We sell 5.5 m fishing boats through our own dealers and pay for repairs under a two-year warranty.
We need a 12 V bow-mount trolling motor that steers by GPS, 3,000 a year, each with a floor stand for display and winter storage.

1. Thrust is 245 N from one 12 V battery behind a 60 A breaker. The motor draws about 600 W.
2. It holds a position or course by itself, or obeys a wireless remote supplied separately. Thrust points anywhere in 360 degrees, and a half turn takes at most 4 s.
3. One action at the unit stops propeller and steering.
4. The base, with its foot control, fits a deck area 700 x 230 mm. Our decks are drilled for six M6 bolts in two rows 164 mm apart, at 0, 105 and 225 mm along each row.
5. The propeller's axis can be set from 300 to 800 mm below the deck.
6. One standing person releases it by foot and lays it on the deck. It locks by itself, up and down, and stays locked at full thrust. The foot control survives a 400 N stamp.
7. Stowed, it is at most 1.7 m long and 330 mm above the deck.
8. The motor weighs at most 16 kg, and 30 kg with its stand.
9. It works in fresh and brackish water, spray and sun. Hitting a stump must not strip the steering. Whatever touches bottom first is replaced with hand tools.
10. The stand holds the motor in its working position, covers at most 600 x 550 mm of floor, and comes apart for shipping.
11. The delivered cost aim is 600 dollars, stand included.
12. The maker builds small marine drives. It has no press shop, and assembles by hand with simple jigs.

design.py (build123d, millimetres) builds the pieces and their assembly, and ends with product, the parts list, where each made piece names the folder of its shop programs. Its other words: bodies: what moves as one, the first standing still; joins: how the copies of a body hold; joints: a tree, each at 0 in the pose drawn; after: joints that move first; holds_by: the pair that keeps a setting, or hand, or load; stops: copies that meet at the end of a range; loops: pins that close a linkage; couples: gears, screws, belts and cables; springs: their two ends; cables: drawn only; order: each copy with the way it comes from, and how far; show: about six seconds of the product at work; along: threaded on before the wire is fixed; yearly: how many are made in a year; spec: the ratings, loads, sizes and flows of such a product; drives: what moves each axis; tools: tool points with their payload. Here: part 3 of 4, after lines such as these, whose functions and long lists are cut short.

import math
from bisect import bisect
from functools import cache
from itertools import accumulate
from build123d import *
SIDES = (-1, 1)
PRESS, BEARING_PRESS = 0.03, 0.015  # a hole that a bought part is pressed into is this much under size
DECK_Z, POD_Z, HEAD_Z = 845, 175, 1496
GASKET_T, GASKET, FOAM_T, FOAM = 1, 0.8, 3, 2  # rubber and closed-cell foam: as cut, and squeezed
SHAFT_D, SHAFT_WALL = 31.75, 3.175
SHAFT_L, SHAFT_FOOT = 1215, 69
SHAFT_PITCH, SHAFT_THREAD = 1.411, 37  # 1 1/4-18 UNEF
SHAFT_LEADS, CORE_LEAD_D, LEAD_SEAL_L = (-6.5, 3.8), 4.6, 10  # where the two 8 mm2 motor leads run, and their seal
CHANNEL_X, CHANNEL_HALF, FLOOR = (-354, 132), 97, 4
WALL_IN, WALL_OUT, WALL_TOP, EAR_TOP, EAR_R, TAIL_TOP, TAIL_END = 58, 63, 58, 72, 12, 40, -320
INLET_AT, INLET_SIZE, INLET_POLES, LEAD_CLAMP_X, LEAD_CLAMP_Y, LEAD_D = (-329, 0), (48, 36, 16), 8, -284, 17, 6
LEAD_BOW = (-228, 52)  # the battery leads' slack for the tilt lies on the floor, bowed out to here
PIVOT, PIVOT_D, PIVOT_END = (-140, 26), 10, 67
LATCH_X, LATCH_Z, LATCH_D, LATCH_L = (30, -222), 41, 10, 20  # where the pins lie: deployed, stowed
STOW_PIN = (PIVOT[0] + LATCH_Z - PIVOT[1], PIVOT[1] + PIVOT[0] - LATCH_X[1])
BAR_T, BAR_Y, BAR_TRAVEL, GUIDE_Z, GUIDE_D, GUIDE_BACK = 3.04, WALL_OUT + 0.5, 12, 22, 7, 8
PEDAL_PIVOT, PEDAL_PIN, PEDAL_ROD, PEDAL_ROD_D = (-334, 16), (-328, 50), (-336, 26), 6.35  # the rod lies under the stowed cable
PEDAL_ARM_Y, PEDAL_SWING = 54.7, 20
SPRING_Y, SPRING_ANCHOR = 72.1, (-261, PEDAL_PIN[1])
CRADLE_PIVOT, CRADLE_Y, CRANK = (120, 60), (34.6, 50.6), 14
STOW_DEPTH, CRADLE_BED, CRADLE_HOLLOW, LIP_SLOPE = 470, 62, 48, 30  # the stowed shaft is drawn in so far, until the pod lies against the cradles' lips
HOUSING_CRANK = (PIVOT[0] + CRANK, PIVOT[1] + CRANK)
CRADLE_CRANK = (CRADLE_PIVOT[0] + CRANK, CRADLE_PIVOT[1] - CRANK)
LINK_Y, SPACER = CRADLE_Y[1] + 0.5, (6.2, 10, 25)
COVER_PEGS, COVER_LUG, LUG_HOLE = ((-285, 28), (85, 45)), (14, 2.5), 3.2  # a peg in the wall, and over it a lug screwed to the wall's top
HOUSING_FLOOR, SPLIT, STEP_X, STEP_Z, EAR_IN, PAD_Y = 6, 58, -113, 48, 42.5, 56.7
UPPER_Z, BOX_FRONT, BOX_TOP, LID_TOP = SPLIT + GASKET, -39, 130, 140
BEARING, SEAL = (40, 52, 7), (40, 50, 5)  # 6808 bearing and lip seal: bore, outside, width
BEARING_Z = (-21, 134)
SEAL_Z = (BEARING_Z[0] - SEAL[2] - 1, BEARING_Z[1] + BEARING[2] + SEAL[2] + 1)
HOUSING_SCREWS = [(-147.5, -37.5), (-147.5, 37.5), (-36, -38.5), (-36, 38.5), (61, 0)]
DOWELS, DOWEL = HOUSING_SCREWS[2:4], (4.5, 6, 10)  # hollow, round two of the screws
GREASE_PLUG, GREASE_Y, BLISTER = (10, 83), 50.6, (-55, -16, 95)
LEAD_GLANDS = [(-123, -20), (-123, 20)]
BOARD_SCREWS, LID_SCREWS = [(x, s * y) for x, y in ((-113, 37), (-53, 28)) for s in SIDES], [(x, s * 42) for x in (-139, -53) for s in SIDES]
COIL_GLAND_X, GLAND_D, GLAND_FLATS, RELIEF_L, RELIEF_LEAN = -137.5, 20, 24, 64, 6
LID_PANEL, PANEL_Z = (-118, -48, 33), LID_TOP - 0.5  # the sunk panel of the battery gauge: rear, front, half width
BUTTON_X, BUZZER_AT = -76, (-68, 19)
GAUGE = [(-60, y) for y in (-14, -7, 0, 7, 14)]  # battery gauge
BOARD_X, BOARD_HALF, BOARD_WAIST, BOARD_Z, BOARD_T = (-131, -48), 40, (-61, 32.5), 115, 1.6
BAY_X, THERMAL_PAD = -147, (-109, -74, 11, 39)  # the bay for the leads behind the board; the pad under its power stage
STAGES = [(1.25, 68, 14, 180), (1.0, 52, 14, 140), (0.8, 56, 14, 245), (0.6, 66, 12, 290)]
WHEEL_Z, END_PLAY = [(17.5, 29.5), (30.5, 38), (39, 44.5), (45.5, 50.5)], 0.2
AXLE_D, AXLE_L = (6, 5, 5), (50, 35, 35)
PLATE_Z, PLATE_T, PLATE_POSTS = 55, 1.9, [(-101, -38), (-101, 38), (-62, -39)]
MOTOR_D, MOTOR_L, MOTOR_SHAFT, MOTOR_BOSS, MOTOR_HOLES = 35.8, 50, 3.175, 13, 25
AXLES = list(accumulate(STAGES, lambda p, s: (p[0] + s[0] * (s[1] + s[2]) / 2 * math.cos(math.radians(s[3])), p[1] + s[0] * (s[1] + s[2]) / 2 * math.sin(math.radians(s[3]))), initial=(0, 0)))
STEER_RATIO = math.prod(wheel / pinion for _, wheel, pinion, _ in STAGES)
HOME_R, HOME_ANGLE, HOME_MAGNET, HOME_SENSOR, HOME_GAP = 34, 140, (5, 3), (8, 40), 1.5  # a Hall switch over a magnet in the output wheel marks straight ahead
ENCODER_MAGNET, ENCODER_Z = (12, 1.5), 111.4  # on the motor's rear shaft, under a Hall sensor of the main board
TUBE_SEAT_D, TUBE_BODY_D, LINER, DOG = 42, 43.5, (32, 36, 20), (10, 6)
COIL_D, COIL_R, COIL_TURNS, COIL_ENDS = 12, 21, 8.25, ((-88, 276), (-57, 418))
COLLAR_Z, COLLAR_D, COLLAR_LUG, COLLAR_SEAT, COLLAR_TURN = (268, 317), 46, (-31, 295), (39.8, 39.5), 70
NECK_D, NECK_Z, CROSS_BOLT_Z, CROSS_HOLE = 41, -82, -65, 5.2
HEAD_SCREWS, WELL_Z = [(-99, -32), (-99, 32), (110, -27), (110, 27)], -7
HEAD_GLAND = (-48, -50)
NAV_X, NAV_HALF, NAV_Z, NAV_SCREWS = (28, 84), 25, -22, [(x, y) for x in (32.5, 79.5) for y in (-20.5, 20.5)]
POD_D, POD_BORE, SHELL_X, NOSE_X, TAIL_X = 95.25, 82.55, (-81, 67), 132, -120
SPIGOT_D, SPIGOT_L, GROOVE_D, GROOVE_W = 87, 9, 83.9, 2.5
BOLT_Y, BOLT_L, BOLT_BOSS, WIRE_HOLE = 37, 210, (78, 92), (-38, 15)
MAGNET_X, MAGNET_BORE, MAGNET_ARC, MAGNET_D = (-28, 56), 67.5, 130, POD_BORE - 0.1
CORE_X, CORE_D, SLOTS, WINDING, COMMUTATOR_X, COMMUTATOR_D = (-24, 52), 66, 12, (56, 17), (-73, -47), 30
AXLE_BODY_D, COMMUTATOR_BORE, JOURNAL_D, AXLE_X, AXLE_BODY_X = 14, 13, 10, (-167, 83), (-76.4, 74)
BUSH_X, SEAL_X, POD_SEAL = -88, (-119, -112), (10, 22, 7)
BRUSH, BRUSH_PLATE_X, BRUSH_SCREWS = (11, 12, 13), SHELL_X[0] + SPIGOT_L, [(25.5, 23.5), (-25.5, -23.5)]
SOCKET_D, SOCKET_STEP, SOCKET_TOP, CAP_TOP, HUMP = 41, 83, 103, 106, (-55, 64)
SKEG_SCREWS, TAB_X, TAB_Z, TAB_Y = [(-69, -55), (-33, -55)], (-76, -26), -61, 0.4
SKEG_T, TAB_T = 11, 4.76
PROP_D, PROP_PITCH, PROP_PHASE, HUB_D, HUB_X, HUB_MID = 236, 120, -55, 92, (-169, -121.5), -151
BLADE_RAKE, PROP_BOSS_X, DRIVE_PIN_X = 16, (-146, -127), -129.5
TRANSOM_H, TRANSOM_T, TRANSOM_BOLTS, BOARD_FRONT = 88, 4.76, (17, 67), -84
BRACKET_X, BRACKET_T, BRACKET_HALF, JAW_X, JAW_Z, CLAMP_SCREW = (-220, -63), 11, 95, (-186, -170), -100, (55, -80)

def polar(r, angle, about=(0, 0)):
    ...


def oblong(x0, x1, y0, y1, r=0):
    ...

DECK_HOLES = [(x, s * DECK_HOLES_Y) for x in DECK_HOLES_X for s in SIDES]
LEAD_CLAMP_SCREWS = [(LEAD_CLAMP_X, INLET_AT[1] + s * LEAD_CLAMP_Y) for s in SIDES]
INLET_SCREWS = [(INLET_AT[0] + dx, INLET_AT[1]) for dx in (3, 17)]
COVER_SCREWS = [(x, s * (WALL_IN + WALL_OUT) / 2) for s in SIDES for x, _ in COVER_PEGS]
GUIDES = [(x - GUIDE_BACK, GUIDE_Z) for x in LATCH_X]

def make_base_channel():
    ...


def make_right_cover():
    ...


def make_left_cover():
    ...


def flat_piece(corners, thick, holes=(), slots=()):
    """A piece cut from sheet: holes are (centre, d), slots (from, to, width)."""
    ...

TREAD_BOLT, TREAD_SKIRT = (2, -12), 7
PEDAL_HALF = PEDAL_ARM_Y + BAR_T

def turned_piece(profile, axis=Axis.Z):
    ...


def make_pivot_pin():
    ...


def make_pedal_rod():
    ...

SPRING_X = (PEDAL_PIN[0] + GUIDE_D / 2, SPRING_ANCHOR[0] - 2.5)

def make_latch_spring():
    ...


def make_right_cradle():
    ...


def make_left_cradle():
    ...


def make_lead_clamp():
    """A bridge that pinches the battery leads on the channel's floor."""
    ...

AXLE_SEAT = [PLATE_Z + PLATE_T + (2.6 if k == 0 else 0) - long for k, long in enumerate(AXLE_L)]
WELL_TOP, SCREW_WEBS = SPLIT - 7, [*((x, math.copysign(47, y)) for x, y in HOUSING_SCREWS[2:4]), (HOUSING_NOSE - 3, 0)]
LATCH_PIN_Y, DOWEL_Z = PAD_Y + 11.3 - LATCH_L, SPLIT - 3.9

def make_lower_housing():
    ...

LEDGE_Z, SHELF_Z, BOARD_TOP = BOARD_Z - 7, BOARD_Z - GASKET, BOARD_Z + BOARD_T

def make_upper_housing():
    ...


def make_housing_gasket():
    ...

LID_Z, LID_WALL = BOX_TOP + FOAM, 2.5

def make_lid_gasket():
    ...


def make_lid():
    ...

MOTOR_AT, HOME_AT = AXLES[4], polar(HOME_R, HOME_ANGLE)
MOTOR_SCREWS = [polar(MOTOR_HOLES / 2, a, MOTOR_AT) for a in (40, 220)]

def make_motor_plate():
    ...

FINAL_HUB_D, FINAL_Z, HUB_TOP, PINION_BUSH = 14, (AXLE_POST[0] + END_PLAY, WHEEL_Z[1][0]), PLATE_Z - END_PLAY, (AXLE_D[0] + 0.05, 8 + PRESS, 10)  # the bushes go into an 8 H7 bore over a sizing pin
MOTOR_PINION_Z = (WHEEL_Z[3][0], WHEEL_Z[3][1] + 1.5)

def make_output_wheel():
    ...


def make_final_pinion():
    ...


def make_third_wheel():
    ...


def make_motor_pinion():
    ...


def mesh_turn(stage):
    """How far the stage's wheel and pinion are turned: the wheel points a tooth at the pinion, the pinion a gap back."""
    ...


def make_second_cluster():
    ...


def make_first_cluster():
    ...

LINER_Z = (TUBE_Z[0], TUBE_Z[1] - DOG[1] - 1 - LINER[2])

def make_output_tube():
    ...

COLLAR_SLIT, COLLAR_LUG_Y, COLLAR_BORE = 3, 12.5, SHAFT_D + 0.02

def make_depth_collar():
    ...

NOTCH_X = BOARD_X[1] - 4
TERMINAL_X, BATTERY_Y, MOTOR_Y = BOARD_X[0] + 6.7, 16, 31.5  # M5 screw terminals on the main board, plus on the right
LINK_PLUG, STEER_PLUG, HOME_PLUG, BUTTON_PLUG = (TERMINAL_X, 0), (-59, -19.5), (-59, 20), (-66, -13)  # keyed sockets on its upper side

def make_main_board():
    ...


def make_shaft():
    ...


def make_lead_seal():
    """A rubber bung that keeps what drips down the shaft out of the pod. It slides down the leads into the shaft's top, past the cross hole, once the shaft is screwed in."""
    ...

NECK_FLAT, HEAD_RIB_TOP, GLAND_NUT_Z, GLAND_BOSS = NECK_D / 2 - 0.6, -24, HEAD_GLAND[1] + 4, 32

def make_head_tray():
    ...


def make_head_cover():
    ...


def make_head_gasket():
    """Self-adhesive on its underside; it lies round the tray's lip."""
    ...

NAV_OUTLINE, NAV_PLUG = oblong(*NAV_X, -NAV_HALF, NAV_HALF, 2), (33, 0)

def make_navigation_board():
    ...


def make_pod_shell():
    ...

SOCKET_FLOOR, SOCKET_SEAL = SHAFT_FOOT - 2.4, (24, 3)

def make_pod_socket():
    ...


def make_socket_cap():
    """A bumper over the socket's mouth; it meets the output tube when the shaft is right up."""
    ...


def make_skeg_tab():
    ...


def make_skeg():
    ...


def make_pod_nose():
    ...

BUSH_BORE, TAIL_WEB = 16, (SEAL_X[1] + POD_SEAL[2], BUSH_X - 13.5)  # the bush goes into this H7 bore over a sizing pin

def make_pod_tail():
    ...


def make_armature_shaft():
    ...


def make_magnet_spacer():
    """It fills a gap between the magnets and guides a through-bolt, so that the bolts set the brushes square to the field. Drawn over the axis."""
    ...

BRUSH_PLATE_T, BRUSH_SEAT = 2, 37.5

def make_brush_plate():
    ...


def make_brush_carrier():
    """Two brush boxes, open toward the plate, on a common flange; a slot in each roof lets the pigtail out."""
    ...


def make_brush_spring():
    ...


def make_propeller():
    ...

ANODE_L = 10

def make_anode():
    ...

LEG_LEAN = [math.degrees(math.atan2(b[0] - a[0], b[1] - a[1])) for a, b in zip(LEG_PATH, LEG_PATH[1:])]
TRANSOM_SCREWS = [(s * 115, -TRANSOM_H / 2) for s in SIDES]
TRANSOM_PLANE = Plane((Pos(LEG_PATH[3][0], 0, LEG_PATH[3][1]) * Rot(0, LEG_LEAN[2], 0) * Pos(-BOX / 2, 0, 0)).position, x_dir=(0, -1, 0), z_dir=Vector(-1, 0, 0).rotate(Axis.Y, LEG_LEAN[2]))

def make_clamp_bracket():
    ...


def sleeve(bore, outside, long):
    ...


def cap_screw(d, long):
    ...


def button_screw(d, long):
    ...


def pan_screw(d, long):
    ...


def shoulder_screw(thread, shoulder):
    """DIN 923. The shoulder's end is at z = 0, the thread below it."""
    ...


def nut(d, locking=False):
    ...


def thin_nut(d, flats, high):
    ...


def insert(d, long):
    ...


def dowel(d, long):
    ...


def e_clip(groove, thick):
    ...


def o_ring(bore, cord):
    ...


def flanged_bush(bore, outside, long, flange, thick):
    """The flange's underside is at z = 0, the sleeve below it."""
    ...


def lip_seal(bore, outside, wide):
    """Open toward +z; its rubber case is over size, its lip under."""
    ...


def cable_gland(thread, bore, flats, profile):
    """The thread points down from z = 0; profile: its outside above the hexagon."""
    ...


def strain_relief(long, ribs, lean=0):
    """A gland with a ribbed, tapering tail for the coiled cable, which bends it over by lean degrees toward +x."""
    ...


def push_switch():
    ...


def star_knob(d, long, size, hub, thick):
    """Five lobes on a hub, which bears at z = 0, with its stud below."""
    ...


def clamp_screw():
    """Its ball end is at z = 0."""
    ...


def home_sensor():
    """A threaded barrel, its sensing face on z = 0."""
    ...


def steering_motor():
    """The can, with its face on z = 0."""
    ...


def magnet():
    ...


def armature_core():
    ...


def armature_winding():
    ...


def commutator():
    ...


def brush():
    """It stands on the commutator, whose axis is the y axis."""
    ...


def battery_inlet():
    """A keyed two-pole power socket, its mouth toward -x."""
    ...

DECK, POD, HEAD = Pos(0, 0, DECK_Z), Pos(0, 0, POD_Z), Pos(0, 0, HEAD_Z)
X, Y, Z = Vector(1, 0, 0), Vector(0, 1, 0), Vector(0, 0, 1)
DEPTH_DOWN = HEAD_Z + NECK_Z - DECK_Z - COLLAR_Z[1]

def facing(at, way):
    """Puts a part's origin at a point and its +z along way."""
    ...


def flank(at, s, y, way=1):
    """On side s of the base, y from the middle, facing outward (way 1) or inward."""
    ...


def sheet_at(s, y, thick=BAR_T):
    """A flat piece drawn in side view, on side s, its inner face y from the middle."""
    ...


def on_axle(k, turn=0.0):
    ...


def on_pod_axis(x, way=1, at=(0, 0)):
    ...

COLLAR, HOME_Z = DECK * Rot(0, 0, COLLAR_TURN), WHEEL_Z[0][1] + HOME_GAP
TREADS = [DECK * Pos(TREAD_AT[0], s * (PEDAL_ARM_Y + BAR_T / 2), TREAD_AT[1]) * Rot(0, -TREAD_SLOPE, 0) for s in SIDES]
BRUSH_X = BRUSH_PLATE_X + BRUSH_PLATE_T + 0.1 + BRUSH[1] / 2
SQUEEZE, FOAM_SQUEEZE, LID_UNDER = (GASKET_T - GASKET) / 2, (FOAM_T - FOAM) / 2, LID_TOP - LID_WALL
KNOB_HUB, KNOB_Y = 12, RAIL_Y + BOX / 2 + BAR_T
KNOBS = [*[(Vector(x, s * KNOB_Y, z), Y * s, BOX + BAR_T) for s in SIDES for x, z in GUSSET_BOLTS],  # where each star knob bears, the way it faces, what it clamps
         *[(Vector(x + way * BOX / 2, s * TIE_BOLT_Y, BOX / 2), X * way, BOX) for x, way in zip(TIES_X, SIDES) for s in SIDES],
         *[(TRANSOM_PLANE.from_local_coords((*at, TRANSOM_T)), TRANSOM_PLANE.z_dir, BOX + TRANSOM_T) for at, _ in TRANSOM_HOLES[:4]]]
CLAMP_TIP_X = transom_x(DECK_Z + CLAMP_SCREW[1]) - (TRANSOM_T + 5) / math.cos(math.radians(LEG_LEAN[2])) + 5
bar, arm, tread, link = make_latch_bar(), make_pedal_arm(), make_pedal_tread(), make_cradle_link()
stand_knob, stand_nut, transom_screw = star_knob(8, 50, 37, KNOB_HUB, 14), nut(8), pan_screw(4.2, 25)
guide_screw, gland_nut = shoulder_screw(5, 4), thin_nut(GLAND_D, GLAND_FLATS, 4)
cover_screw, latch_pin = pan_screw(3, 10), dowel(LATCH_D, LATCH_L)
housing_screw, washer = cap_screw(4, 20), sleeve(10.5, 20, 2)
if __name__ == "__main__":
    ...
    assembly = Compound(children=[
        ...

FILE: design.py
        *[TRANSOM_PLANE.location * Pos(*at, TRANSOM_T) * transom_screw for at in TRANSOM_SCREWS],  # Transom screw
        *[facing(at, way) * stand_knob for at, way, _ in KNOBS],  # Star knob
        *[facing(at - way * grip, -way) * stand_nut for at, way, grip in KNOBS],  # Stand nut
        DECK * make_clamp_bracket(),  # Clamp bracket-1
        *[DECK * facing((CLAMP_TIP_X, s * CLAMP_SCREW[0], CLAMP_SCREW[1]), -X) * Rot(0, 0, 60) * clamp_screw() for s in SIDES],  # Clamp screw

        DECK * make_base_channel(),  # Base channel-1
        *[DECK * Pos(*at, FLOOR) * button_screw(6, 12) for at in DECK_HOLES[2:]],  # Deck bolt
        DECK * Pos(*INLET_AT, FLOOR) * battery_inlet(),  # Battery inlet-1
        *[DECK * Pos(*at, FLOOR + INLET_SIZE[2]) * pan_screw(3, 20) for at in INLET_SCREWS],  # Inlet screw
        DECK * Pos(LEAD_CLAMP_X, INLET_AT[1], FLOOR) * make_lead_clamp(),  # Lead clamp-1
        *[DECK * Pos(*at, FLOOR + 9) * pan_screw(3, 12) for at in LEAD_CLAMP_SCREWS],  # Lead clamp screw
        DECK * make_right_cover(),  # Right cover-1
        DECK * make_left_cover(),  # Left cover-1
        *[DECK * Pos(*at, WALL_TOP + COVER_LUG[1]) * cover_screw for at in COVER_SCREWS],  # Cover screw
        flank(PIVOT, 1, 0) * make_pivot_pin(),  # Pivot pin-1
        *[flank(PIVOT, s, WALL_OUT + 0.25) * e_clip(8, 1) for s in SIDES],  # Pivot clip
        *[DECK * sheet_at(s, BAR_Y) * bar for s in SIDES],  # Latch bar
        *[flank(at, s, WALL_OUT) * guide_screw for s in SIDES for at in GUIDES],  # Guide screw
        *[flank(PEDAL_PIVOT, s, PEDAL_HALF) * shoulder_screw(5, 6) for s in SIDES],  # Pedal screw
        *[flank(PEDAL_PIN, s, PEDAL_HALF) * shoulder_screw(5, 20) for s in SIDES],  # Pedal pin
        *[DECK * sheet_at(s, PEDAL_ARM_Y) * arm for s in SIDES],  # Pedal arm
        flank(PEDAL_ROD, 1, 0) * make_pedal_rod(),  # Pedal rod-1
        *[at * tread for at in TREADS],  # Pedal tread
        *[at * facing((TREAD_BOLT[0], s * 4.45, TREAD_BOLT[1]), Y * s) * button_screw(4, 16) for at, s in zip(TREADS, SIDES)],  # Tread screw
        *[at * facing((TREAD_BOLT[0], -s * 4.45, TREAD_BOLT[1]), Y * -s) * nut(4, True) for at, s in zip(TREADS, SIDES)],  # Tread nut
        *[flank(SPRING_ANCHOR, s, WALL_OUT) * shoulder_screw(4, 16) for s in SIDES],  # Spring post
        *[DECK * facing((SPRING_X[0], s * SPRING_Y, PEDAL_PIN[1]), X) * make_latch_spring() for s in SIDES],  # Latch spring
        DECK * make_right_cradle(),  # Right cradle-1
        DECK * make_left_cradle(),  # Left cradle-1
        *[flank(CRADLE_PIVOT, s, WALL_OUT) * button_screw(6, 40) for s in SIDES],  # Cradle screw
        *[flank(CRADLE_PIVOT, s, WALL_IN, -1) * sleeve(*SPACER) for s in SIDES],  # Cradle spacer
        *[flank(CRADLE_PIVOT, s, WALL_IN - SPACER[2], -1) * sleeve(6.4, 18, 1.6) for s in SIDES],  # Cradle washer
        *[flank(CRADLE_PIVOT, s, WALL_IN - SPACER[2] - 1.6, -1) * nut(6, True) for s in SIDES],  # Cradle nut
        *[flank(CRADLE_CRANK, s, CRADLE_Y[1]) * insert(5, 12) for s in SIDES],  # Cradle insert
        *[DECK * sheet_at(s, LINK_Y) * link for s in SIDES],  # Cradle link
        *[flank(at, s, CRADLE_Y[1]) * guide_screw for at in (HOUSING_CRANK, CRADLE_CRANK) for s in SIDES],  # Link screw

        DECK * make_lower_housing(),  # Lower housing-1
        DECK * make_upper_housing(),  # Upper housing-1
        DECK * Pos(0, 0, SPLIT - SQUEEZE) * make_housing_gasket(),  # Housing gasket-1
        *[DECK * facing((*at, WELL_TOP), -Z) * housing_screw for at in HOUSING_SCREWS],  # Housing screw
        *[DECK * Pos(*at, DOWEL_Z) * sleeve(*DOWEL) for at in DOWELS],  # Housing dowel
        *[flank(PIVOT, s, PAD_Y) * flanged_bush(PIVOT_D + 0.03, 12, 12, 18, 1) for s in SIDES],  # Pivot bush
        *[flank(at, s, LATCH_PIN_Y) * latch_pin for at in ((LATCH_X[0], LATCH_Z), STOW_PIN) for s in SIDES],  # Latch pin
        *[flank(GREASE_PLUG, s, GREASE_Y + 1.6) * button_screw(6, 8) for s in SIDES],  # Grease plug
        *[flank(GREASE_PLUG, s, GREASE_Y) * sleeve(6.4, 12, 1.6) for s in SIDES],  # Plug washer
        *[DECK * facing((*at, STEP_Z), -Z) * cable_gland(12, LEAD_D, 15, [(12, 3.5), (12, 5.5), (16.7, 5.5), (16.7, 17), (12, 22)]) for at in LEAD_GLANDS],  # Lead gland
        *[DECK * Pos(0, 0, z) * sleeve(46.5, BEARING[1], BEARING[2]) for z in BEARING_Z],  # Output bearing outer ring
        *[DECK * Pos(0, 0, z) * sleeve(BEARING[0], 45.5, BEARING[2]) for z in BEARING_Z],  # Output bearing inner ring

        *[DECK * facing((0, 0, z), Z * -s) * lip_seal(*SEAL) for z, s in zip(SEAL_Z, SIDES)],  # Output seal
        COLLAR * make_output_tube(),  # Output tube-1
        *[DECK * Pos(0, 0, z) * sleeve(*LINER) for z in LINER_Z],  # Shaft liner
        on_axle(0, mesh_turn(0)[0]) * make_output_wheel(),  # Output wheel-1
        DECK * Pos(*HOME_AT, WHEEL_Z[0][1] - HOME_MAGNET[1]) * Cylinder(HOME_MAGNET[0] / 2, HOME_MAGNET[1], align=(Align.CENTER, Align.CENTER, Align.MIN)),  # Home magnet-1
        on_axle(1, mesh_turn(0)[1]) * make_final_pinion(),  # Final pinion-1
        on_axle(1, mesh_turn(1)[0]) * make_third_wheel(),  # Third wheel-1
        *[on_axle(1) * Pos(0, 0, z) * sleeve(*PINION_BUSH) for z in (FINAL_Z[0], HUB_TOP - PINION_BUSH[2])],  # Pinion bush
        on_axle(2) * make_second_cluster(),  # Second cluster-1
        on_axle(3) * make_first_cluster(),  # First cluster-1
        on_axle(4, mesh_turn(3)[1]) * make_motor_pinion(),  # Motor pinion-1
        on_axle(1) * Pos(0, 0, AXLE_SEAT[0]) * dowel(AXLE_D[0], AXLE_L[0]),  # Long axle-1
        *[on_axle(k + 1) * Pos(0, 0, AXLE_SEAT[k]) * dowel(AXLE_D[k], AXLE_L[k]) for k in (1, 2)],  # Short axle
        DECK * Pos(0, 0, PLATE_Z) * make_motor_plate(),  # Motor plate-1
        *[DECK * Pos(*at, PLATE_Z + PLATE_T) * cap_screw(4, 10) for at in PLATE_POSTS],  # Plate screw
        on_axle(4, 40) * Pos(0, 0, PLATE_Z + PLATE_T) * steering_motor(),  # Steering motor-1
        on_axle(4) * Pos(0, 0, MOTOR_PINION_Z[0]) * dowel(MOTOR_SHAFT, ENCODER_Z + ENCODER_MAGNET[1] - MOTOR_PINION_Z[0]),  # Steering motor shaft-1
        on_axle(4) * Pos(0, 0, ENCODER_Z) * sleeve(MOTOR_SHAFT + 0.04, *ENCODER_MAGNET),  # Encoder magnet-1
        DECK * Pos(*HOME_AT, HOME_Z) * home_sensor(),  # Home sensor-1
        *[DECK * facing((*HOME_AT, z), Z * way) * thin_nut(8, 13, 4) for z, way in zip((PLATE_Z, PLATE_Z + PLATE_T), SIDES)],  # Sensor nut
        *[DECK * facing((*at, PLATE_Z), -Z) * pan_screw(3, 6) for at in MOTOR_SCREWS],  # Motor screw
        DECK * Pos(0, 0, SHELF_Z) * flat_piece(oblong(*THERMAL_PAD), GASKET_T),  # Thermal pad-1
        DECK * Pos(0, 0, BOARD_Z) * make_main_board(),  # Main board-1
        *[DECK * Pos(*at, BOARD_TOP) * pan_screw(3, 8) for at in BOARD_SCREWS],  # Board screw
        DECK * Pos(0, 0, BOX_TOP - FOAM_SQUEEZE) * make_lid_gasket(),  # Lid gasket-1
        DECK * make_lid(),  # Lid-1
        *[DECK * Pos(*at, LID_Z + LID_WALL) * pan_screw(3, 10) for at in LID_SCREWS],  # Lid screw
        DECK * Pos(BUTTON_X, 0, PANEL_Z) * push_switch(),  # Pairing button-1
        DECK * facing((BUTTON_X, 0, LID_UNDER), -Z) * thin_nut(8, 13, 4),  # Button nut-1
        DECK * facing((*BUZZER_AT, LID_UNDER), -Z) * turned_piece([(0, 0), (10, 0), (10, 0.3), (0, 0.3)]),  # Vent membrane-1
        *[DECK * Pos(*at, PANEL_Z) * turned_piece([(0, -21), (3, -21), (3, 0), (4, 0), (3, 0.8), (0, 0.8)]) for at in GAUGE],  # Light pipe
        DECK * Pos(COIL_GLAND_X, 0, LID_TOP) * strain_relief(RELIEF_L, 8, RELIEF_LEAN),  # Lower strain relief-1
        DECK * facing((COIL_GLAND_X, 0, LID_UNDER), -Z) * Rot(0, 0, 30) * gland_nut,  # Gland nut-1
        COLLAR * make_depth_collar(),  # Depth collar-1
        COLLAR * facing((COLLAR_LUG[0], 6 - COLLAR_LUG_Y, COLLAR_LUG[1]), -Y) * nut(6),  # Collar nut-1
        COLLAR * facing((COLLAR_LUG[0], COLLAR_LUG_Y, COLLAR_LUG[1]), Y) * star_knob(6, 25, 37, KNOB_HUB, 14),  # Collar knob-1

        POD * Pos(0, 0, SHAFT_FOOT) * make_shaft(),  # Shaft-1
        HEAD * facing((0, 0, CROSS_BOLT_Z - 6), -Z) * make_lead_seal(),  # Lead seal-1
        HEAD * make_head_tray(),  # Head tray-1
        HEAD * make_head_gasket(),  # Head gasket-1
        HEAD * Pos(0, 0, FOAM) * make_head_cover(),  # Head cover-1
        *[HEAD * facing((*at, WELL_Z - 2.5), -Z) * pan_screw(3.5, 16) for at in HEAD_SCREWS],  # Head screw
        HEAD * facing((0, -NECK_FLAT, CROSS_BOLT_Z), -Y) * button_screw(5, 50),  # Cross bolt-1
        HEAD * facing((0, NECK_FLAT, CROSS_BOLT_Z), Y) * nut(5, True),  # Cross nut-1
        HEAD * facing((HEAD_GLAND[0], 0, HEAD_GLAND[1]), -Z) * strain_relief(35, 3),  # Upper strain relief-1
        HEAD * Pos(HEAD_GLAND[0], 0, GLAND_NUT_Z) * gland_nut,  # Gland nut-2
        HEAD * Pos(0, 0, NAV_Z) * make_navigation_board(),  # Navigation board-1
        *[HEAD * Pos(*at, NAV_Z + BOARD_T) * pan_screw(2.9, 9.5) for at in NAV_SCREWS],  # Navigation screw

        POD * make_pod_shell(),  # Pod shell-1
        POD * make_pod_socket(),  # Pod socket-1
        POD * Pos(WIRE_HOLE[0], 0, POD_BORE / 2 - 1.5) * sleeve(WIRE_HOLE[1] - 2.4, WIRE_HOLE[1] + 0.4, 8.5),  # Lead grommet-1
        POD * make_socket_cap(),  # Socket cap-1
        POD * Pos(0, 0, (SOCKET_FLOOR + SHAFT_FOOT) / 2) * o_ring(*SOCKET_SEAL),  # Socket O-ring-1
        POD * sheet_at(1, TAB_Y, TAB_T) * make_skeg_tab(),  # Skeg tab-1
        POD * make_skeg(),  # Skeg-1
        *[POD * facing((x, -SKEG_T / 2 - 0.1, z), -Y) * button_screw(4, 10) for x, z in SKEG_SCREWS],  # Skeg screw
        *[POD * Rot(turn + MAGNET_ARC / -2, 0, 0) * magnet() for turn in (0, 180)],  # Magnet
        *[POD * Rot(90 * s, 0, 0) * make_magnet_spacer() for s in SIDES],  # Magnet spacer
        POD * make_pod_nose(),  # Pod nose-1
        POD * make_pod_tail(),  # Pod tail-1
        *[on_pod_axis(x + way * (3 + GROOVE_W / 2)) * o_ring(83, 2) for x, way in zip(SHELL_X, (1, -1))],  # Pod O-ring
        *[on_pod_axis(TAIL_X, -1, (s * BOLT_Y, 0)) * sleeve(5.1, 10, 1) for s in SIDES],  # Sealing washer
        *[on_pod_axis(TAIL_X - 1, -1, (s * BOLT_Y, 0)) * cap_screw(5, BOLT_L) for s in SIDES],  # Through-bolt
        on_pod_axis(AXLE_BODY_X[1]) * sleeve(15.7, 26, 8),  # Nose bearing outer ring-1
        on_pod_axis(AXLE_BODY_X[1]) * sleeve(JOURNAL_D, 15.1, 8),  # Nose bearing inner ring-1
        on_pod_axis(BUSH_X) * flanged_bush(JOURNAL_D + 0.02, BUSH_BORE + PRESS, 13, 22, 3),  # Tail bush-1
        *[on_pod_axis(x + POD_SEAL[2], -1) * lip_seal(*POD_SEAL) for x in SEAL_X],  # Propeller seal
        POD * Rot(PROP_PHASE, 0, 0) * make_armature_shaft(),  # Armature shaft-1
        POD * armature_core(),  # Armature core-1
        POD * armature_winding(),  # Armature winding-1
        POD * commutator(),  # Commutator-1
        *[on_pod_axis(AXLE_BODY_X[0] - back) * washer for back in (2.12, 6.36)],  # Steel thrust washer
        *[on_pod_axis(AXLE_BODY_X[0] - back) * washer for back in (4.24, 8.48)],  # Nylon thrust washer
        on_pod_axis(BRUSH_PLATE_X) * make_brush_plate(),  # Brush plate-1
        on_pod_axis(BRUSH_PLATE_X + BRUSH_PLATE_T) * make_brush_carrier(),  # Brush carrier-1
        *[on_pod_axis(BRUSH_PLATE_X + BRUSH_PLATE_T + 3, 1, at) * cap_screw(4, 12) for at in BRUSH_SCREWS],  # Brush screw
        *[POD * Pos(BRUSH_X, 0, 0) * Rot(turn, 0, 90) * brush() for turn in (0, 180)],  # Brush
        *[POD * Pos(BRUSH_X, 0, 0) * Rot(turn, 0, 0) * Pos(0, 0, COMMUTATOR_D / 2 + BRUSH[2]) * make_brush_spring() for turn in (0, 180)],  # Brush spring
        POD * Rot(PROP_PHASE, 0, 0) * make_propeller(),  # Propeller-1
        POD * Rot(PROP_PHASE, 0, 0) * facing((DRIVE_PIN_X, -9, 0), Y) * dowel(3, 18),  # Drive pin-1
        on_pod_axis(PROP_BOSS_X[0], -1) * sleeve(8.4, 16, 1.6),  # Propeller washer-1
        on_pod_axis(PROP_BOSS_X[0] - 1.6, -1) * nut(8, True),  # Propeller nut-1
        on_pod_axis(PROP_BOSS_X[0] - 10.8, -1) * make_anode(),  # Anode-1
    ])


# ---- The product


def copies(name, count, first=1):
    return [f"{name}-{k}" for k in range(first, first + count)]


def one(*names):
    return [f"{name}-1" for name in names]


def made(material, finish, *names, **more):
    return {name: {"folder": name.lower().replace(" ", "_"), "material": material, "finish": finish, **more} for name in names}


def thread(male, d, pitch, a, b):
    return {"male": male, "d": d, "pitch": pitch, "from": list(a), "to": list(b)}


def bought(name, finish, material, grams=None, stud=None, **more):
    """stud: (diameter, pitch, length) of a thread that points down from the origin."""
    return {"bought": name, "finish": finish, "material": material, **({"grams": grams} if grams else {}), **({"threads": [thread(True, *stud[:2], (0, 0, 0), (0, 0, -stud[2]))]} if stud else {}), **more}


def fastener(name):
    return {"bought": name, "finish": "stainless steel", "material": STAINLESS}


def put(names, way=None, travel=60, **more):
    names = [names] if isinstance(names, str) else names
    return {"put": names, **({"from": list(Vector(way)), "travel": travel} if way is not None else {}), **more}


def sideways(names, travel=60, way=1):
    """The first half of the copies from the right (-y), the rest from the left; way -1: from inside."""
    half = len(names) // 2
    return [put(names[:half], -Y * way, travel), put(names[half:], Y * way, travel)]


def from_inside(names, travel):
    return [put(name, path=[[0, -s * travel, 0], [0, 0, 150]]) for name, s in zip(names, [s for s in SIDES for _ in range(len(names) // 2)])]


def group(name, *steps):
    return {"group": name, "steps": list(steps)}


def deck_point(at, y=0):
    return [at[0], y, DECK_Z + at[1]]


def hinge(name, on, moves, at, axis, **more):
    return {"name": name, "type": "hinge", "on": on, "moves": moves, "at": list(at), "axis": list(axis), **more}


def cable(d, finish, *runs):
    """runs: (body, height of its frame, points (x, y, z, direction))."""
    return {"d": d, "finish": finish, "through": [[name, [x, y, z + lift], list(Vector(way).normalized())] for name, lift, points in runs for x, y, z, way in points]}


def coil_points():
    """Quarter turns of the coil, which leans from the lower strain relief toward the shaft."""
    foot, top = (Vector(x, 0, z) for x, z in COIL_ENDS)
    at, long, count = Plane(foot, x_dir=Y.cross(top - foot), z_dir=top - foot), (top - foot).length, round(4 * COIL_TURNS)
    rise = long / COIL_TURNS / (2 * math.pi * COIL_R)
    return [(*at.from_local_coords((*polar(COIL_R, 270 + 90 * k), long * k / count)), at.from_local_coords((*polar(1, 90 * k), rise)) - foot) for k in range(count + 1)]


def relief_point(along):
    """On the axis of the lower strain relief's tail."""
    way = Z.rotate(Axis.Y, RELIEF_LEAN)
    return (*(Vector(COIL_GLAND_X, 0, LID_TOP + 3.5) + way * along), way)


def u_turn(a, b, z, way):
    """A half circle from a to b in plan that starts at height z, going up (way 1) or down."""
    return [(*a, z, Z * way), ((a[0] + b[0]) / 2, (a[1] + b[1]) / 2, z + way * math.dist(a, b) / 2, Vector(*b) - Vector(*a)), (*b, z, Z * -way)]


def battery_lead(s):
    """From the inlet through the clamp, in a bow on the floor, under the pivot, and by its gland up the bay to its lug."""
    pole, (x, y), (bow_x, bow_y), start, floor = s * INLET_POLES, LEAD_GLANDS[s > 0], LEAD_BOW, LEAD_CLAMP_X + 10, FLOOR + LEAD_D / 2
    bend, end, middle = PIVOT[1] - floor, 2 * bow_x - start, FLOOR + INLET_SIZE[2] / 2
    bow = [((start + bow_x) / 2, (pole + s * bow_y) / 2, floor, (0.05, s, 0)), (bow_x, s * bow_y, floor, FORE), ((bow_x + end) / 2, (pole + s * bow_y) / 2, floor, (0.05, -s, 0)), (end, pole, floor, FORE)]
    return (("base", DECK_Z, [*[(INLET_AT[0] + dx, pole, middle, FORE) for dx in (13, INLET_SIZE[0] / 2)], (LEAD_CLAMP_X - 2, pole, floor, FORE), (start, pole, floor, FORE), *bow, (x - bend, y, floor, FORE)]),
            ("housing", DECK_Z, [(x, y, PIVOT[1], UP), (x, y, SPLIT + 2, UP), *[(LUG_X, s * BATTERY_Y, z, UP) for z in (BOARD_Z - 10, LUG_Z)]]))


def motor_core(s):
    """A core of the coiled cable: from the lid down the bay, round the loop that lets the lid lift, and up to its lug."""
    start, lug = (COIL_GLAND_X, s * CORE_Y), (LUG_X, s * MOTOR_Y)
    return "housing", DECK_Z, [(*start, LID_Z, DOWN), *u_turn(start, lug, LOOP_Z, -1), (*lug, LUG_Z, UP)]


def link_pair(s):
    """A thin pair of the coiled cable, by a like loop and over the board's edge to its socket."""
    start, rise, pin = (COIL_GLAND_X + LINK_X, s * PAIR_Y), (LUG_X, s * 11.8), (LINK_PLUG[0], s * 2)
    return "housing", DECK_Z, [(*start, LID_Z, DOWN), *u_turn(start, rise, LOOP_Z, -1), *u_turn(rise, pin, PLUG_Z, 1), (*pin, BOARD_TOP + 4, DOWN)]


def motor_lead(s):
    """From the splice at the head's gland down the shaft, through the fairing and the shell, to the upper (s = -1) or lower brush."""
    y, (x, apart), hole, pigtail, bend = s * CORE_Y, SHAFT_LEADS, WIRE_HOLE[0], BRUSH_X + BRUSH[1] / 2, 14
    to_brush = [(hole - bend, y / 2, 27, AFT), (pigtail, 0, 27, AFT)] if s < 0 else [(hole - 4, 10, 29, (-0.4, 0.7, -0.6)), (-46, 28, 0, DOWN), (-44.5, 13, -26, (0, -1, -0.15)), (pigtail, 0, -26, AFT)]
    return (("shaft", HEAD_Z, [(HEAD_GLAND[0], y, HEAD_GLAND[1] + 9, UP), *u_turn((HEAD_GLAND[0], y), (x, s * apart), -30, 1)]),
            ("shaft", POD_Z, [(x, s * apart, SHAFT_FOOT, DOWN), (x - bend, y, SHAFT_FOOT - bend, AFT), (hole + bend, y, SHAFT_FOOT - bend, AFT), (hole, y, SHAFT_FOOT - 2 * bend, DOWN), *to_brush]))


def over_front(y, plug):
    """Up through the notch in the board's front edge, and over into a socket."""
    return [(NOTCH_X + 2.5, y, BOARD_Z, UP), *u_turn((NOTCH_X + 2.5, y), plug, PLUG_Z, 1), (*plug, BOARD_TOP + 4, DOWN)]


def steering_lead(s):
    tab, y, z = polar(13, 40 + 90 * s, MOTOR_AT), STEER_PLUG[1] + 1.25 * s, BOARD_Z - 5.5
    return "housing", DECK_Z, [(*tab, z, (1, 0.9 * (s < 0), 0)), (NOTCH_X - 3, y, z, FORE), *over_front(y, (STEER_PLUG[0], y))]


def button_lead(s):
    """With a loop, for the lid to lift."""
    x, (plug_x, plug_y), z = BUTTON_X + s, BUTTON_PLUG, PANEL_Z - 19
    return "housing", DECK_Z, [(x, 0, z + 4.5, DOWN), (x, 4.5, z, Y), (x, 9, z, Y), ((BUTTON_X + plug_x) / 2, 9 + (plug_x - BUTTON_X) / 2 - s, z, X), (plug_x - s, 9, z, -Y), (plug_x - s, plug_y + 5, z, -Y)]


def navigation_lead(y):
    x, (plug, middle) = HEAD_GLAND[0] + LINK_X, NAV_PLUG
    return "shaft", HEAD_Z, [*[(x, y, z, UP) for z in (HEAD_GLAND[1] + 9, -20)], (-30, y, 2, FORE), (plug - 13, y, 2, FORE), *[(plug, middle + y, NAV_Z + up, DOWN) for up in (11, 7)]]


CORE_Y, LINK_X, PAIR_Y = CORE_LEAD_D / 2 + 0.05, -3.6, 1.1  # where the two motor cores and the thin pairs for supply and data lie in the coiled cable
LUG_X, LUG_Z, PLUG_Z, LOOP_Z = BOARD_X[0] - 3.2, BOARD_TOP + 3, BOARD_TOP + 8, BOARD_Z - 28  # the barrels of the angled ring lugs, the plugs' backs, the loops under the lid
LEAD_COLOURS = list(zip(SIDES, ("red rubber", "black rubber")))
STAINLESS, WHITE, BLACK, NYLON = "stainless steel 316", "white plastic", "black plastic", "PA6-GF30"
RIGHT_LEFT = list(zip(("right", "left"), SIDES, (1, 2)))
GEAR_BODIES = ["steer", "third wheel", "second cluster", "first cluster", "steering rotor"]
MESHES = [("Final pinion-1", "Output wheel-1"), ("Second cluster-1", "Third wheel-1"), ("First cluster-1", "Second cluster-1"), ("Motor pinion-1", "First cluster-1")]
UP, DOWN, AFT, FORE = (0, 0, 1), (0, 0, -1), (-1, 0, 0), (1, 0, 0)
STOWED = {"pedal": PEDAL_SWING, "tilt": 90, "steer": 90}

product = {
    "name": "GPS bow-mount trolling motor, 12 V, 245 N, on its display stand",
    "yearly": 3000,
    "pieces": {
        **made("mild steel S235", "white paint", "Stand rail", "Stand stub", "Stand tie", "Leg foot", "Leg slope", "Leg top", "Stand gusset", "Transom plate", "Pod shell", "Skeg tab"),
        **made("oak", "oak", "Transom board"),
        **made("aluminium 6063-T6", "grey paint", "Clamp bracket"),
        **made("aluminium 6063-T6", "black anodised", "Base channel"),
        **made("ASA", WHITE, "Right cover", "Left cover", "Lid", "Head tray", "Head cover"),
        **made(STAINLESS, "stainless steel", "Pivot pin", "Latch bar", "Pedal arm", "Pedal rod", "Cradle link", "Armature shaft"),
        **made("stainless steel 304", "stainless steel", "Latch spring", "Brush spring"),
        **made(NYLON, BLACK, "Lead clamp", "Pedal tread", "Right cradle", "Left cradle", "Depth collar", "Magnet spacer", "Propeller"),
        **made("aluminium A380", "white paint", "Lower housing", "Upper housing", "Pod nose", "Pod tail"),
        **made("aluminium A380", "black paint", "Skeg"),
        **made("rubber NBR", "black rubber", "Housing gasket", "Lead seal"),
        **made("foam", "white rubber", "Lid gasket", "Head gasket"),
        **made("aluminium 6061-T6", "black anodised", "Output tube"),
        **made("aluminium 6061-T6", "white paint", "Shaft", threads=[thread(True, SHAFT_D, SHAFT_PITCH, (0, 0, 0), (0, 0, SHAFT_THREAD))]),
        **made("aluminium 7075-T6", "aluminium", "Output wheel"),
        **made("steel C45", "blackened steel", "Final pinion", "Third wheel"),
        **made(NYLON, "cream plastic", "Second cluster"),
        **made("acetal (POM)", WHITE, "First cluster"),
        **made("brass C360", "brass", "Motor pinion"),
        **made("galvanised steel DX51D", "zinc steel", "Motor plate"),
        **made("FR4", "green plastic", "Main board", "Navigation board"),
        **made("cast steel", "white paint", "Pod socket", threads=[thread(False, SHAFT_D, SHAFT_PITCH, (0, 0, SHAFT_FOOT), (0, 0, SOCKET_TOP))]),
        **made("TPU", WHITE, "Socket cap"),
        **made("phenolic laminate", "brown plastic", "Brush plate"),
        **made("PPS-GF40", "brown plastic", "Brush carrier"),
        **made("zinc", "zinc", "Anode", threads=[thread(False, 8, 1.25, (0, 0, 0), (0, 0, ANODE_L))]),
        **{name: fastener(size) for name, size in {
            "Transom screw": "TAPPING 4.2x25", "Stand nut": "ISO4032 M8", "Deck bolt": "ISO7380 M6x12", "Inlet screw": "ISO7045 M3x20", "Lead clamp screw": "ISO7045 M3x12",
            "Cover screw": "ISO7045 M3x10", "Pivot clip": "DIN6799 8", "Tread screw": "ISO7380 M4x16", "Tread nut": "ISO10511 M4", "Cradle screw": "ISO7380 M6x40", "Cradle nut": "ISO7040 M6",
            "Housing screw": "ISO4762 M4x20", "Button nut": "ISO4035 M8x1", "Sensor nut": "ISO4035 M8x1", "Grease plug": "ISO7380 M6x8", "Long axle": "ISO2338 6x50", "Short axle": "ISO2338 5x35",
            "Plate screw": "ISO4762 M4x10", "Motor screw": "ISO7045 M3x6", "Board screw": "ISO7045 M3x8", "Lid screw": "ISO7045 M3x10", "Collar nut": "ISO4032 M6",
            "Head screw": "TAPPING 3.5x16", "Cross bolt": "ISO7380 M5x50", "Cross nut": "ISO7040 M5", "Navigation screw": "TAPPING 2.9x9.5", "Skeg screw": "ISO7380 M4x10",
            "Steel thrust washer": "ISO7089 M10", "Brush screw": "ISO4762 M4x12", "Drive pin": "ISO2338 3x18",
            "Propeller washer": "ISO7089 M8", "Propeller nut": "ISO7040 M8"}.items()},
        "Cradle insert": {"bought": "INSERT M5x12"},
        "Nylon thrust washer": {"bought": "NYLON M10"},
        "Plug washer": {"bought": "NYLON M6"},
        "Lead gland": {"bought": "GLAND M12"},
        "Socket O-ring": {"bought": "ORING 24x3"},
        "Pod O-ring": {"bought": "ORING 83x2"},
        "Nose bearing outer ring": {"bought": "BEARING 6000"},
        "Nose bearing inner ring": {"bought": "BEARING 6000"},
        "Star knob": bought("star knob 37 with stud M8 x 50", BLACK, "PA6", 36, (8, 1.25, 50)),
        "Tube plug": bought("ribbed end plug for square tube 38 x 38", WHITE, "HDPE"),
        "Collar knob": bought("star knob 37 with stainless stud M6 x 25", BLACK, "PA6", 20, (6, 1, 25)),
        "Clamp screw": bought("wing clamp screw M12 with ball end", BLACK, "PA6", 95, threads=[thread(True, 12, 1.75, (0, 0, 10), (0, 0, 76))]),
        "Battery inlet": bought("keyed two-pole battery power socket, 12 V, 60 A contacts", "grey plastic", "PC", 45),
        **dict.fromkeys(("Guide screw", "Link screw"), bought("shoulder screw DIN 923 M5 x 4, A4-70, with locking patch", "stainless steel", STAINLESS, None, (5, 0.8, 7))),
        "Pedal screw": bought("shoulder screw DIN 923 M5 x 6, A4-70, with locking patch", "stainless steel", STAINLESS, None, (5, 0.8, 7)),
        "Pedal pin": bought("shoulder screw DIN 923 M5 x 20, A4-70, with locking patch", "stainless steel", STAINLESS, None, (5, 0.8, 7)),
        "Spring post": bought("shoulder screw DIN 923 M4 x 16, A4-70, with locking patch", "stainless steel", STAINLESS, None, (4, 0.7, 6)),
        "Cradle spacer": bought("stainless spacer sleeve 6.2 x 10 x 25", "stainless steel", STAINLESS),
        "Cradle washer": bought("large stainless washer ISO 7093 M6", "stainless steel", STAINLESS),
        "Latch pin": bought("stainless grooved pin ISO 8745 10 x 20", "stainless steel", STAINLESS),
        "Housing dowel": bought("stainless hollow dowel 6 x 4.5 x 10", "stainless steel", STAINLESS),
        "Gland nut": bought("gland locknut M20 x 1.5", "chrome", "brass C360", threads=[thread(False, GLAND_D, 1.5, (0, 0, 0), (0, 0, 4))]),
        "Vent membrane": bought("self-adhesive waterproof acoustic vent on a polyester carrier, 10 across", WHITE, "PET"),
        "Pivot bush": bought("flanged plastic plain bearing 10 x 12 x 13", BLACK, "acetal (POM)"),
        "Shaft liner": bought("plastic sleeve bearing 32 x 36 x 20", BLACK, "acetal (POM)"),
        "Pinion bush": bought("sintered bronze bush 6 x 8 x 10", "bronze", "sintered bronze"),
        "Lead grommet": bought("rubber sleeve grommet for a 15 mm hole", "black rubber", "rubber NBR"),
        "Tail bush": bought("flanged sintered bronze bush 10 x 16 x 16", "bronze", "sintered bronze"),
        "Output bearing outer ring": bought("stainless ball bearing 6808-2RS, 40 x 52 x 7", "stainless steel", "stainless steel 420", 19),
        "Output bearing inner ring": bought("stainless ball bearing 6808-2RS, 40 x 52 x 7", "stainless steel", "stainless steel 420", 14),
        "Output seal": bought("radial lip seal 40 x 50 x 5", "black rubber", "rubber NBR", 6),
        "Propeller seal": bought("radial lip seal 10 x 22 x 7 with stainless garter spring", "black rubber", "rubber NBR", 4),
        "Through-bolt": bought("stainless motor through-bolt M5 x 210, socket head", "stainless steel", STAINLESS, threads=[thread(True, 5, 0.8, (0, 0, 20 - BOLT_L), (0, 0, -BOLT_L))]),
        "Sealing washer": bought("bonded sealing washer M5", "stainless steel", STAINLESS),
        "Steering motor": bought("brushed DC motor RS-545 with rear shaft, 12 V, 10 W, 3500 rpm", "zinc steel", "mild steel S235", 160, threads=[thread(False, 3, 0.5, (s * MOTOR_HOLES / 2, 0, 0), (s * MOTOR_HOLES / 2, 0, 5)) for s in SIDES]),
        "Steering motor shaft": bought("brushed DC motor RS-545 with rear shaft, 12 V, 10 W, 3500 rpm", "steel", "steel C45"),
        "Encoder magnet": bought("six-pole bonded neodymium ring magnet 12 x 3.2 x 1.5", "dark grey paint", "NdFeB", 1),
        "Home magnet": bought("neodymium disc magnet 5 x 3", "chrome", "NdFeB", 0.5),
        "Home sensor": bought("Hall proximity switch M8 x 1, 40 long, 3 to 24 V, NPN, with lead", "chrome", "brass C360", 12, threads=[thread(True, HOME_SENSOR[0], 1, (0, 0, 3), (0, 0, HOME_SENSOR[1] - 3))]),
        "Thermal pad": bought("self-adhesive insulating thermal pad 35 x 28 x 1, 3 W/mK", "grey rubber", "silicone", 3),
        "Pairing button": bought("sealed push button switch M8 x 1, normally closed, 24 V 0.5 A", "stainless steel", STAINLESS, 4, (8, 1, 7)),
        "Light pipe": bought("round light pipe 3 x 21 with collar", "clear", "PC"),
        "Lower strain relief": bought("cable gland M20 with long bend protection", BLACK, "PA6", 18, (GLAND_D, 1.5, 8)),
        "Upper strain relief": bought("cable gland M20 with short bend protection", BLACK, "PA6", 12, (GLAND_D, 1.5, 8)),
        "Magnet": bought("ferrite arc magnet Y30, 82.45 x 67.5 x 84, 130 degrees", "dark grey paint", "ferrite", 262),
        "Armature core": bought("laminated DC motor armature 66 x 76, 12 slots, 12 V 600 W, water-cooled through the sealed pod", "steel", "electrical steel M400-50A", 1230),
        "Armature winding": bought("enamelled copper wire 2 mm, wound as 12 coils", "copper", "copper", 720),
        "Commutator": bought(f"moulded commutator {COMMUTATOR_D} x {COMMUTATOR_BORE} x {COMMUTATOR_X[1] - COMMUTATOR_X[0]}, {SLOTS} bars", "copper", "copper", 75),
        "Brush": bought("copper-graphite brush 11 x 12 x 13 with pigtail, 55 A", "dark grey paint", "graphite", 10),
    },
    "bodies": {
        "base": one("Base channel"),
        "housing": [*one("Lower housing", "Upper housing", "Housing gasket", "Long axle", "Motor plate", "Steering motor", "Home sensor", "Thermal pad", "Main board", "Lid gasket", "Lid", "Pairing button", "Button nut", "Vent membrane",
                         "Lower strain relief", "Gland nut"),
                    *[c for name, count in (("Housing screw", 5), ("Housing dowel", 2), ("Plug washer", 2), ("Pivot bush", 2), ("Latch pin", 4), ("Grease plug", 2), ("Lead gland", 2), ("Output bearing outer ring", 2), ("Output seal", 2), ("Short axle", 2),
                                            ("Plate screw", 3), ("Motor screw", 2), ("Sensor nut", 2), ("Board screw", 4), ("Lid screw", 4), ("Light pipe", 5), ("Link screw", 2)) for c in copies(name, count)]],
        "output tube": [*one("Output tube", "Output wheel", "Home magnet", "Depth collar", "Collar nut", "Collar knob"), *copies("Output bearing inner ring", 2), *copies("Shaft liner", 2)],
        "shaft": ["Gland nut-2", *one("Shaft", "Lead seal", "Head tray", "Head gasket", "Head cover", "Cross bolt", "Cross nut", "Upper strain relief", "Navigation board", "Pod shell", "Pod socket", "Socket cap", "Socket O-ring", "Lead grommet",
                       "Skeg tab", "Skeg", "Pod nose", "Pod tail", "Nose bearing outer ring", "Tail bush", "Brush plate", "Brush carrier"), *copies("Head screw", 4), *copies("Navigation screw", 4),
                  *[c for name in ("Skeg screw", "Magnet", "Magnet spacer", "Pod O-ring", "Sealing washer", "Through-bolt", "Propeller seal", "Brush screw", "Brush", "Brush spring") for c in copies(name, 2)]],
        "armature": [*one("Armature shaft", "Armature core", "Armature winding", "Commutator", "Nose bearing inner ring", "Propeller", "Drive pin", "Propeller washer", "Propeller nut", "Anode"),
                     *copies("Steel thrust washer", 2), *copies("Nylon thrust washer", 2)],
        "third wheel": [*one("Final pinion", "Third wheel"), *copies("Pinion bush", 2)],
        "second cluster": one("Second cluster"),
        "first cluster": one("First cluster"),
        "steering rotor": one("Steering motor shaft", "Motor pinion", "Encoder magnet"),
        "pedal": [*one("Pedal rod"), *[c for name in ("Pedal arm", "Pedal screw", "Pedal pin", "Pedal tread", "Tread screw", "Tread nut") for c in copies(name, 2)]],
        **{f"{side} latch": [f"Latch bar-{k}"] for side, _, k in RIGHT_LEFT},
        **{f"{side} link": [f"Cradle link-{k}"] for side, _, k in RIGHT_LEFT},
        **{f"{side} cradle": [f"{side.title()} cradle-1", f"Cradle insert-{k}", f"Link screw-{k + 2}"] for side, _, k in RIGHT_LEFT},
    },
    "joins": [
        *[[f"Stand stub-{k}", f"Stand rail-{(k + 1) // 2}", "weld"] for k in range(1, 5)],  # MIG
        *[[f"{a}-{k}", f"Leg slope-{k}", "weld"] for a in ("Leg foot", "Leg top") for k in (1, 2)],  # MIG
        *[[plug, f"{tube}-{k}", "press"] for k in (1, 2) for plug, tube in zip(copies("Tube plug", 3, 3 * k - 2), ("Stand rail", "Stand rail", "Leg top"))],
        *[[f"Pedal arm-{k}", "Pedal rod-1", "weld"] for k in (1, 2)],  # TIG
        *[[name, "Pod shell-1", "weld"] for name in one("Pod socket", "Skeg tab")],  # TIG
        *[[name, "Pod shell-1", "glue"] for name in (*copies("Magnet", 2), *copies("Magnet spacer", 2))],
        ["Home magnet-1", "Output wheel-1", "glue"],
        ["Encoder magnet-1", "Steering motor shaft-1", "glue"],
        ["Thermal pad-1", "Upper housing-1", "glue"],  # its own adhesive
        ["Head gasket-1", "Head tray-1", "glue"],  # its own adhesive
        *[[f"Cradle insert-{k}", f"{side.title()} cradle-1", "press"] for side, _, k in RIGHT_LEFT],  # these knurled inserts are set hot
        *[[name, "Lower housing-1", "press"] for name in (*copies("Pivot bush", 2), *copies("Housing dowel", 2), *copies("Latch pin", 2), *copies("Short axle", 2), *one("Long axle", "Output bearing outer ring", "Output seal"))],
        *[[name, "Upper housing-1", "press"] for name in (*copies("Latch pin", 2, 3), "Output bearing outer ring-2", "Output seal-2")],
        *[[name, "Output tube-1", "press"] for name in ("Output bearing inner ring-1", *copies("Shaft liner", 2), "Output wheel-1")],
        *[[name, "Lid-1", "glue"] for name in (*copies("Light pipe", 5), "Vent membrane-1")],
        *[[name, "Pod tail-1", "press"] for name in ("Tail bush-1", *copies("Propeller seal", 2))],
        *[[name, "Armature shaft-1", "press"] for name in one("Armature core", "Commutator", "Nose bearing inner ring")],
        *[[name, "Final pinion-1", "press"] for name in ("Third wheel-1", *copies("Pinion bush", 2))],
        ["Lead grommet-1", "Pod shell-1", "press"],
        ["Lead seal-1", "Shaft-1", "press"],
        ["Shaft-1", "Pod socket-1", "glue"],  # the thread is bonded, for it carries the steering torque both ways
        ["Armature winding-1", "Commutator-1", "solder"],  # the coils' ends are fused to the bars
        ["Armature winding-1", "Armature core-1", "glue"],  # impregnating varnish
        ["Motor pinion-1", "Steering motor shaft-1", "press"],
        ["Socket cap-1", "Pod socket-1", "press"],
        ["Depth collar-1", "Output tube-1", "clamp"],  # the one knob closes it on the tube and on the shaft
        ["Depth collar-1", "Output tube-1", "snap"],  # its lips keep it on the tube while the knob is loose, and are locked in when it is tight
    ],
    "joints": [
        hinge("pedal", "base", "pedal", deck_point(PEDAL_PIVOT), -Y, range=[0, PEDAL_SWING]),
        *[{"name": f"{side} latch", "type": "slide", "on": "base", "moves": f"{side} latch", "at": deck_point(GUIDES[0], s * (BAR_Y + BAR_T / 2)), "axis": AFT, "range": [0, BAR_TRAVEL]} for side, s, _ in RIGHT_LEFT],
        hinge("tilt", "base", "housing", deck_point(PIVOT), -Y, range=[0, 90], after={"pedal": PEDAL_SWING}, holds_by=["Latch bar-1", "Latch pin-1"]),
        *[hinge(f"{side} link", "housing", f"{side} link", deck_point(HOUSING_CRANK, s * (LINK_Y + BAR_T / 2)), Y) for side, s, _ in RIGHT_LEFT],
        *[hinge(f"{side} cradle", "base", f"{side} cradle", deck_point(CRADLE_PIVOT, s * sum(CRADLE_Y) / 2), Y) for side, s, _ in RIGHT_LEFT],
        hinge("steer", "housing", "output tube", deck_point((0, SPLIT)), Z, range=[-180, 180]),
        *[hinge(name, "housing", name, (*at, DECK_Z + z[0]), Z) for name, at, z in zip(GEAR_BODIES[1:], AXLES[1:], WHEEL_Z)],
        {"name": "depth", "type": "slide", "on": "output tube", "moves": "shaft", "at": deck_point((0, SPLIT)), "axis": UP, "range": [-DEPTH_DOWN, STOW_DEPTH],
         "after": STOWED, "holds_by": ["Depth collar-1", "Shaft-1"]},  # on a boat it is set upright too, and then rises until the socket's cap meets the tube; here floor and transom are in the way
        hinge("propeller", "shaft", "armature", (0, 0, POD_Z), AFT),
    ],

    "stops": [
        {"joint": "tilt", "at": 0, "between": ["Latch pin-1", "Base channel-1"]},
        {"joint": "tilt", "at": 90, "between": ["Latch pin-3", "Base channel-1"]},
        {"joint": "depth", "at": -DEPTH_DOWN, "between": ["Head tray-1", "Depth collar-1"]},
        {"joint": "depth", "at": STOW_DEPTH, "between": ["Pod shell-1", "Right cradle-1"]},
        *[{"joint": "pedal", "at": at, "between": ["Pedal arm-1", "Base channel-1"]} for at in (0, PEDAL_SWING)],
    ],
    "loops": [
        *[{"between": [f"{side} latch", "pedal"], "type": "slot", "at": deck_point(PEDAL_PIN, s * (BAR_Y + BAR_T / 2)), "axis": list(Y), "along": UP} for side, s, _ in RIGHT_LEFT],
        *[{"between": [f"{side} link", f"{side} cradle"], "at": deck_point(CRADLE_CRANK, s * (LINK_Y + BAR_T / 2)), "axis": list(Y)} for side, s, _ in RIGHT_LEFT],
    ],
    "couples": [{"follows": follows, "drive": drive, "ratio": -stage[1] / stage[2], "between": list(mesh)} for drive, follows, stage, mesh in zip(GEAR_BODIES, GEAR_BODIES[1:], STAGES, MESHES)],
    "springs": [{"copy": f"Latch spring-{k}", "from": ["pedal", deck_point((SPRING_X[0], PEDAL_PIN[1]), s * SPRING_Y)], "to": ["base", deck_point((SPRING_X[1], SPRING_ANCHOR[1]), s * SPRING_Y)]} for _, s, k in RIGHT_LEFT],
    "drives": [
        {"joint": "steer", "by": one("Steering motor", "Steering motor shaft"), "rated": 6, "peak": 20, "speed": round(3500 * 6 / STEER_RATIO)},  # 0.027 N m rated, 0.08 at the current limit, 62% through the gears
        {"joint": "propeller", "by": one("Magnet", "Armature core"), "rated": 3.5, "peak": 4.2, "speed": 1250 * 6},  # at 50 A, and at the 60 A limit
    ],
    "tools": [{"on": "Propeller-1", "at": [HUB_MID, 0, POD_Z], "payload_kg": 24.9}],
    # Rails: 12 V, 55 A from the battery (60 A breaker in its lead) at the inlet, by two 10 mm2 leads to screw terminals on the main board.
    # Control, 12 V, 1 A: by a fuse and a diode, so that a reversed battery closes no relay; 3.3 V, 0.5 A from a regulator on each board.
    # Drives, 12 V, 60 A: behind two main relays, which the controller closes only while the head's inertial sensor finds the shaft upright, and its watchdog opens.
    # Propeller motor: low-side MOSFET stage of the main board, cooled by the housing, by two 8 mm2 cores of the coiled cable and the two leads in the shaft.
    # Steering motor: fused H-bridge of the main board, limited to 3.2 A, by its own pair. Its encoder is a Hall sensor on the board; the home sensor comes by its own lead.
    # GPS receiver, compass and inertial sensor: navigation board, fed and read by two thin pairs of the coiled cable.
    # Stop: the button in the lid opens the relays' coils, by its own pair, and so cuts both drives; held, it pairs the remote. Pulling the battery plug cuts all.
    "cables": [
        *[cable(LEAD_D, colour, *battery_lead(s)) for s, colour in LEAD_COLOURS],
        *[cable(CORE_LEAD_D, colour, motor_core(s)) for s, colour in LEAD_COLOURS],
        *[cable(CORE_LEAD_D, colour, *motor_lead(s)) for s, colour in LEAD_COLOURS],
        *[cable(1.5, colour, steering_lead(s)) for s, colour in LEAD_COLOURS],
        *[cable(1.2, colour, button_lead(s)) for s, colour in LEAD_COLOURS],
        cable(2.5, "grey plastic", ("housing", DECK_Z, [(*HOME_AT, HOME_Z + HOME_SENSOR[1] - 1, UP), *over_front(7, HOME_PLUG)])),
        *[cable(2, "grey plastic", link_pair(s)) for s in SIDES],
        *[cable(2, "grey plastic", navigation_lead(s * PAIR_Y)) for s in SIDES],
        cable(COIL_D, "black rubber", ("housing", DECK_Z, [(COIL_GLAND_X, 0, LID_Z, UP), relief_point(8), relief_point(RELIEF_L), (-119, -12, 252, (0.5, -0.3, 0.8)), *coil_points()[:18]]),
              ("shaft", DECK_Z, [*coil_points()[18:], (-35, 19, 448, (-0.1, 0, 1))]), ("shaft", HEAD_Z, [(HEAD_GLAND[0], 0, -90, UP), (HEAD_GLAND[0], 0, HEAD_GLAND[1] + 9, UP)])),
    ],
    "order": [
        *[group(f"{side} rail", put(f"Stand rail-{k}"), put(copies("Stand stub", 2, 2 * k - 1), Y * -s), put(f"Tube plug-{3 * k - 2}", -X), put(f"Tube plug-{3 * k - 1}", X)) for side, s, k in RIGHT_LEFT],
        *[group(f"{side} leg", put(f"Leg foot-{k}"), put(f"Leg slope-{k}", Z), put(f"Leg top-{k}", Z), put(f"Tube plug-{3 * k}", Z.rotate(Axis.Y, LEG_LEAN[2]))) for side, _, k in RIGHT_LEFT],
        group("transom", put("Transom board-1"), put("Transom plate-1", TRANSOM_PLANE.z_dir), put(copies("Transom screw", 2), TRANSOM_PLANE.z_dir)),
        put("@right rail"), put(copies("Stand tie", 2), Y), put("@left rail", Y), put("@right leg", Z), put("@left leg", Z), *sideways(copies("Stand gusset", 2)), put("@transom", -X, 90),
        *[step for k, (_, way, _) in enumerate(KNOBS, 1) for step in (put(f"Star knob-{k}", way), put(f"Stand nut-{k}", -way, 20))],
        put("Clamp bracket-1", Z, 120), put(copies("Clamp screw", 2), -X, 90),
        put("Base channel-1", Z),

        group("tube", put("Output tube-1"), put("Output wheel-1", -Z, 80), put("Home magnet-1", Z), put("Shaft liner-1", -Z), put("Shaft liner-2", Z)),
        group("third wheel", put("Final pinion-1"), put("Third wheel-1", Z), put("Pinion bush-1", -Z), put("Pinion bush-2", Z)),
        group("motor", put(one("Steering motor", "Steering motor shaft")), put("Motor pinion-1", -Z), put("Encoder magnet-1", Z), put("Motor plate-1", -Z), put(copies("Motor screw", 2), -Z),
              put("Home sensor-1", Z), put("Sensor nut-1", -Z), put("Sensor nut-2", Z)),
        group("lid", put("Lid-1"), put(["Pairing button-1", "Lower strain relief-1", *copies("Light pipe", 5)], Z), put(one("Button nut", "Gland nut", "Vent membrane"), -Z)),
        group("upper half", put("Upper housing-1"), put("Output seal-2", -Z, 110), put(["Output bearing outer ring-2", "Output bearing inner ring-2"], -Z, 110), *sideways(copies("Latch pin", 2, 3))),
        *[group(f"{side} cradle", put(f"{side.title()} cradle-1"), put(f"Cradle insert-{k}", Y * s)) for side, s, k in RIGHT_LEFT],
        group("drive", put("Lower housing-1"), put(one("Output bearing outer ring", "Output bearing inner ring"), Z, 110), put(["Long axle-1", *copies("Short axle", 2), *copies("Housing dowel", 2)], Z),
              *sideways(copies("Pivot bush", 2)), *sideways(copies("Latch pin", 2)), put(copies("Lead gland", 2), -Z), put("@tube", Z, 120), put("Output seal-1", -Z), put("@third wheel", Z), put("Second cluster-1", Z), put("First cluster-1", Z),
              put("@motor", Z), put(copies("Plate screw", 3), Z, 90), put("Housing gasket-1", Z, 260), put("@upper half", Z, 260), put(copies("Housing screw", 5), -Z, 80), *sideways(copies("Plug washer", 2)),
              *sideways(copies("Grease plug", 2)), put("Thermal pad-1", Z), put("Main board-1", Z), put(copies("Board screw", 4), Z), put("Lid gasket-1", Z), put("@lid", Z), put(copies("Lid screw", 4), Z), *sideways(["@right cradle", "@left cradle"]), *sideways(copies("Cradle link", 2)),
              put(["Link screw-1", "Link screw-3"], -Y), put(["Link screw-2", "Link screw-4"], Y)),
        put("@drive", Z, 150), put("Pivot pin-1", -Y, 180), put(copies("Pivot clip", 2), path=[[-20, 0, 0], [0, 0, 60]]),
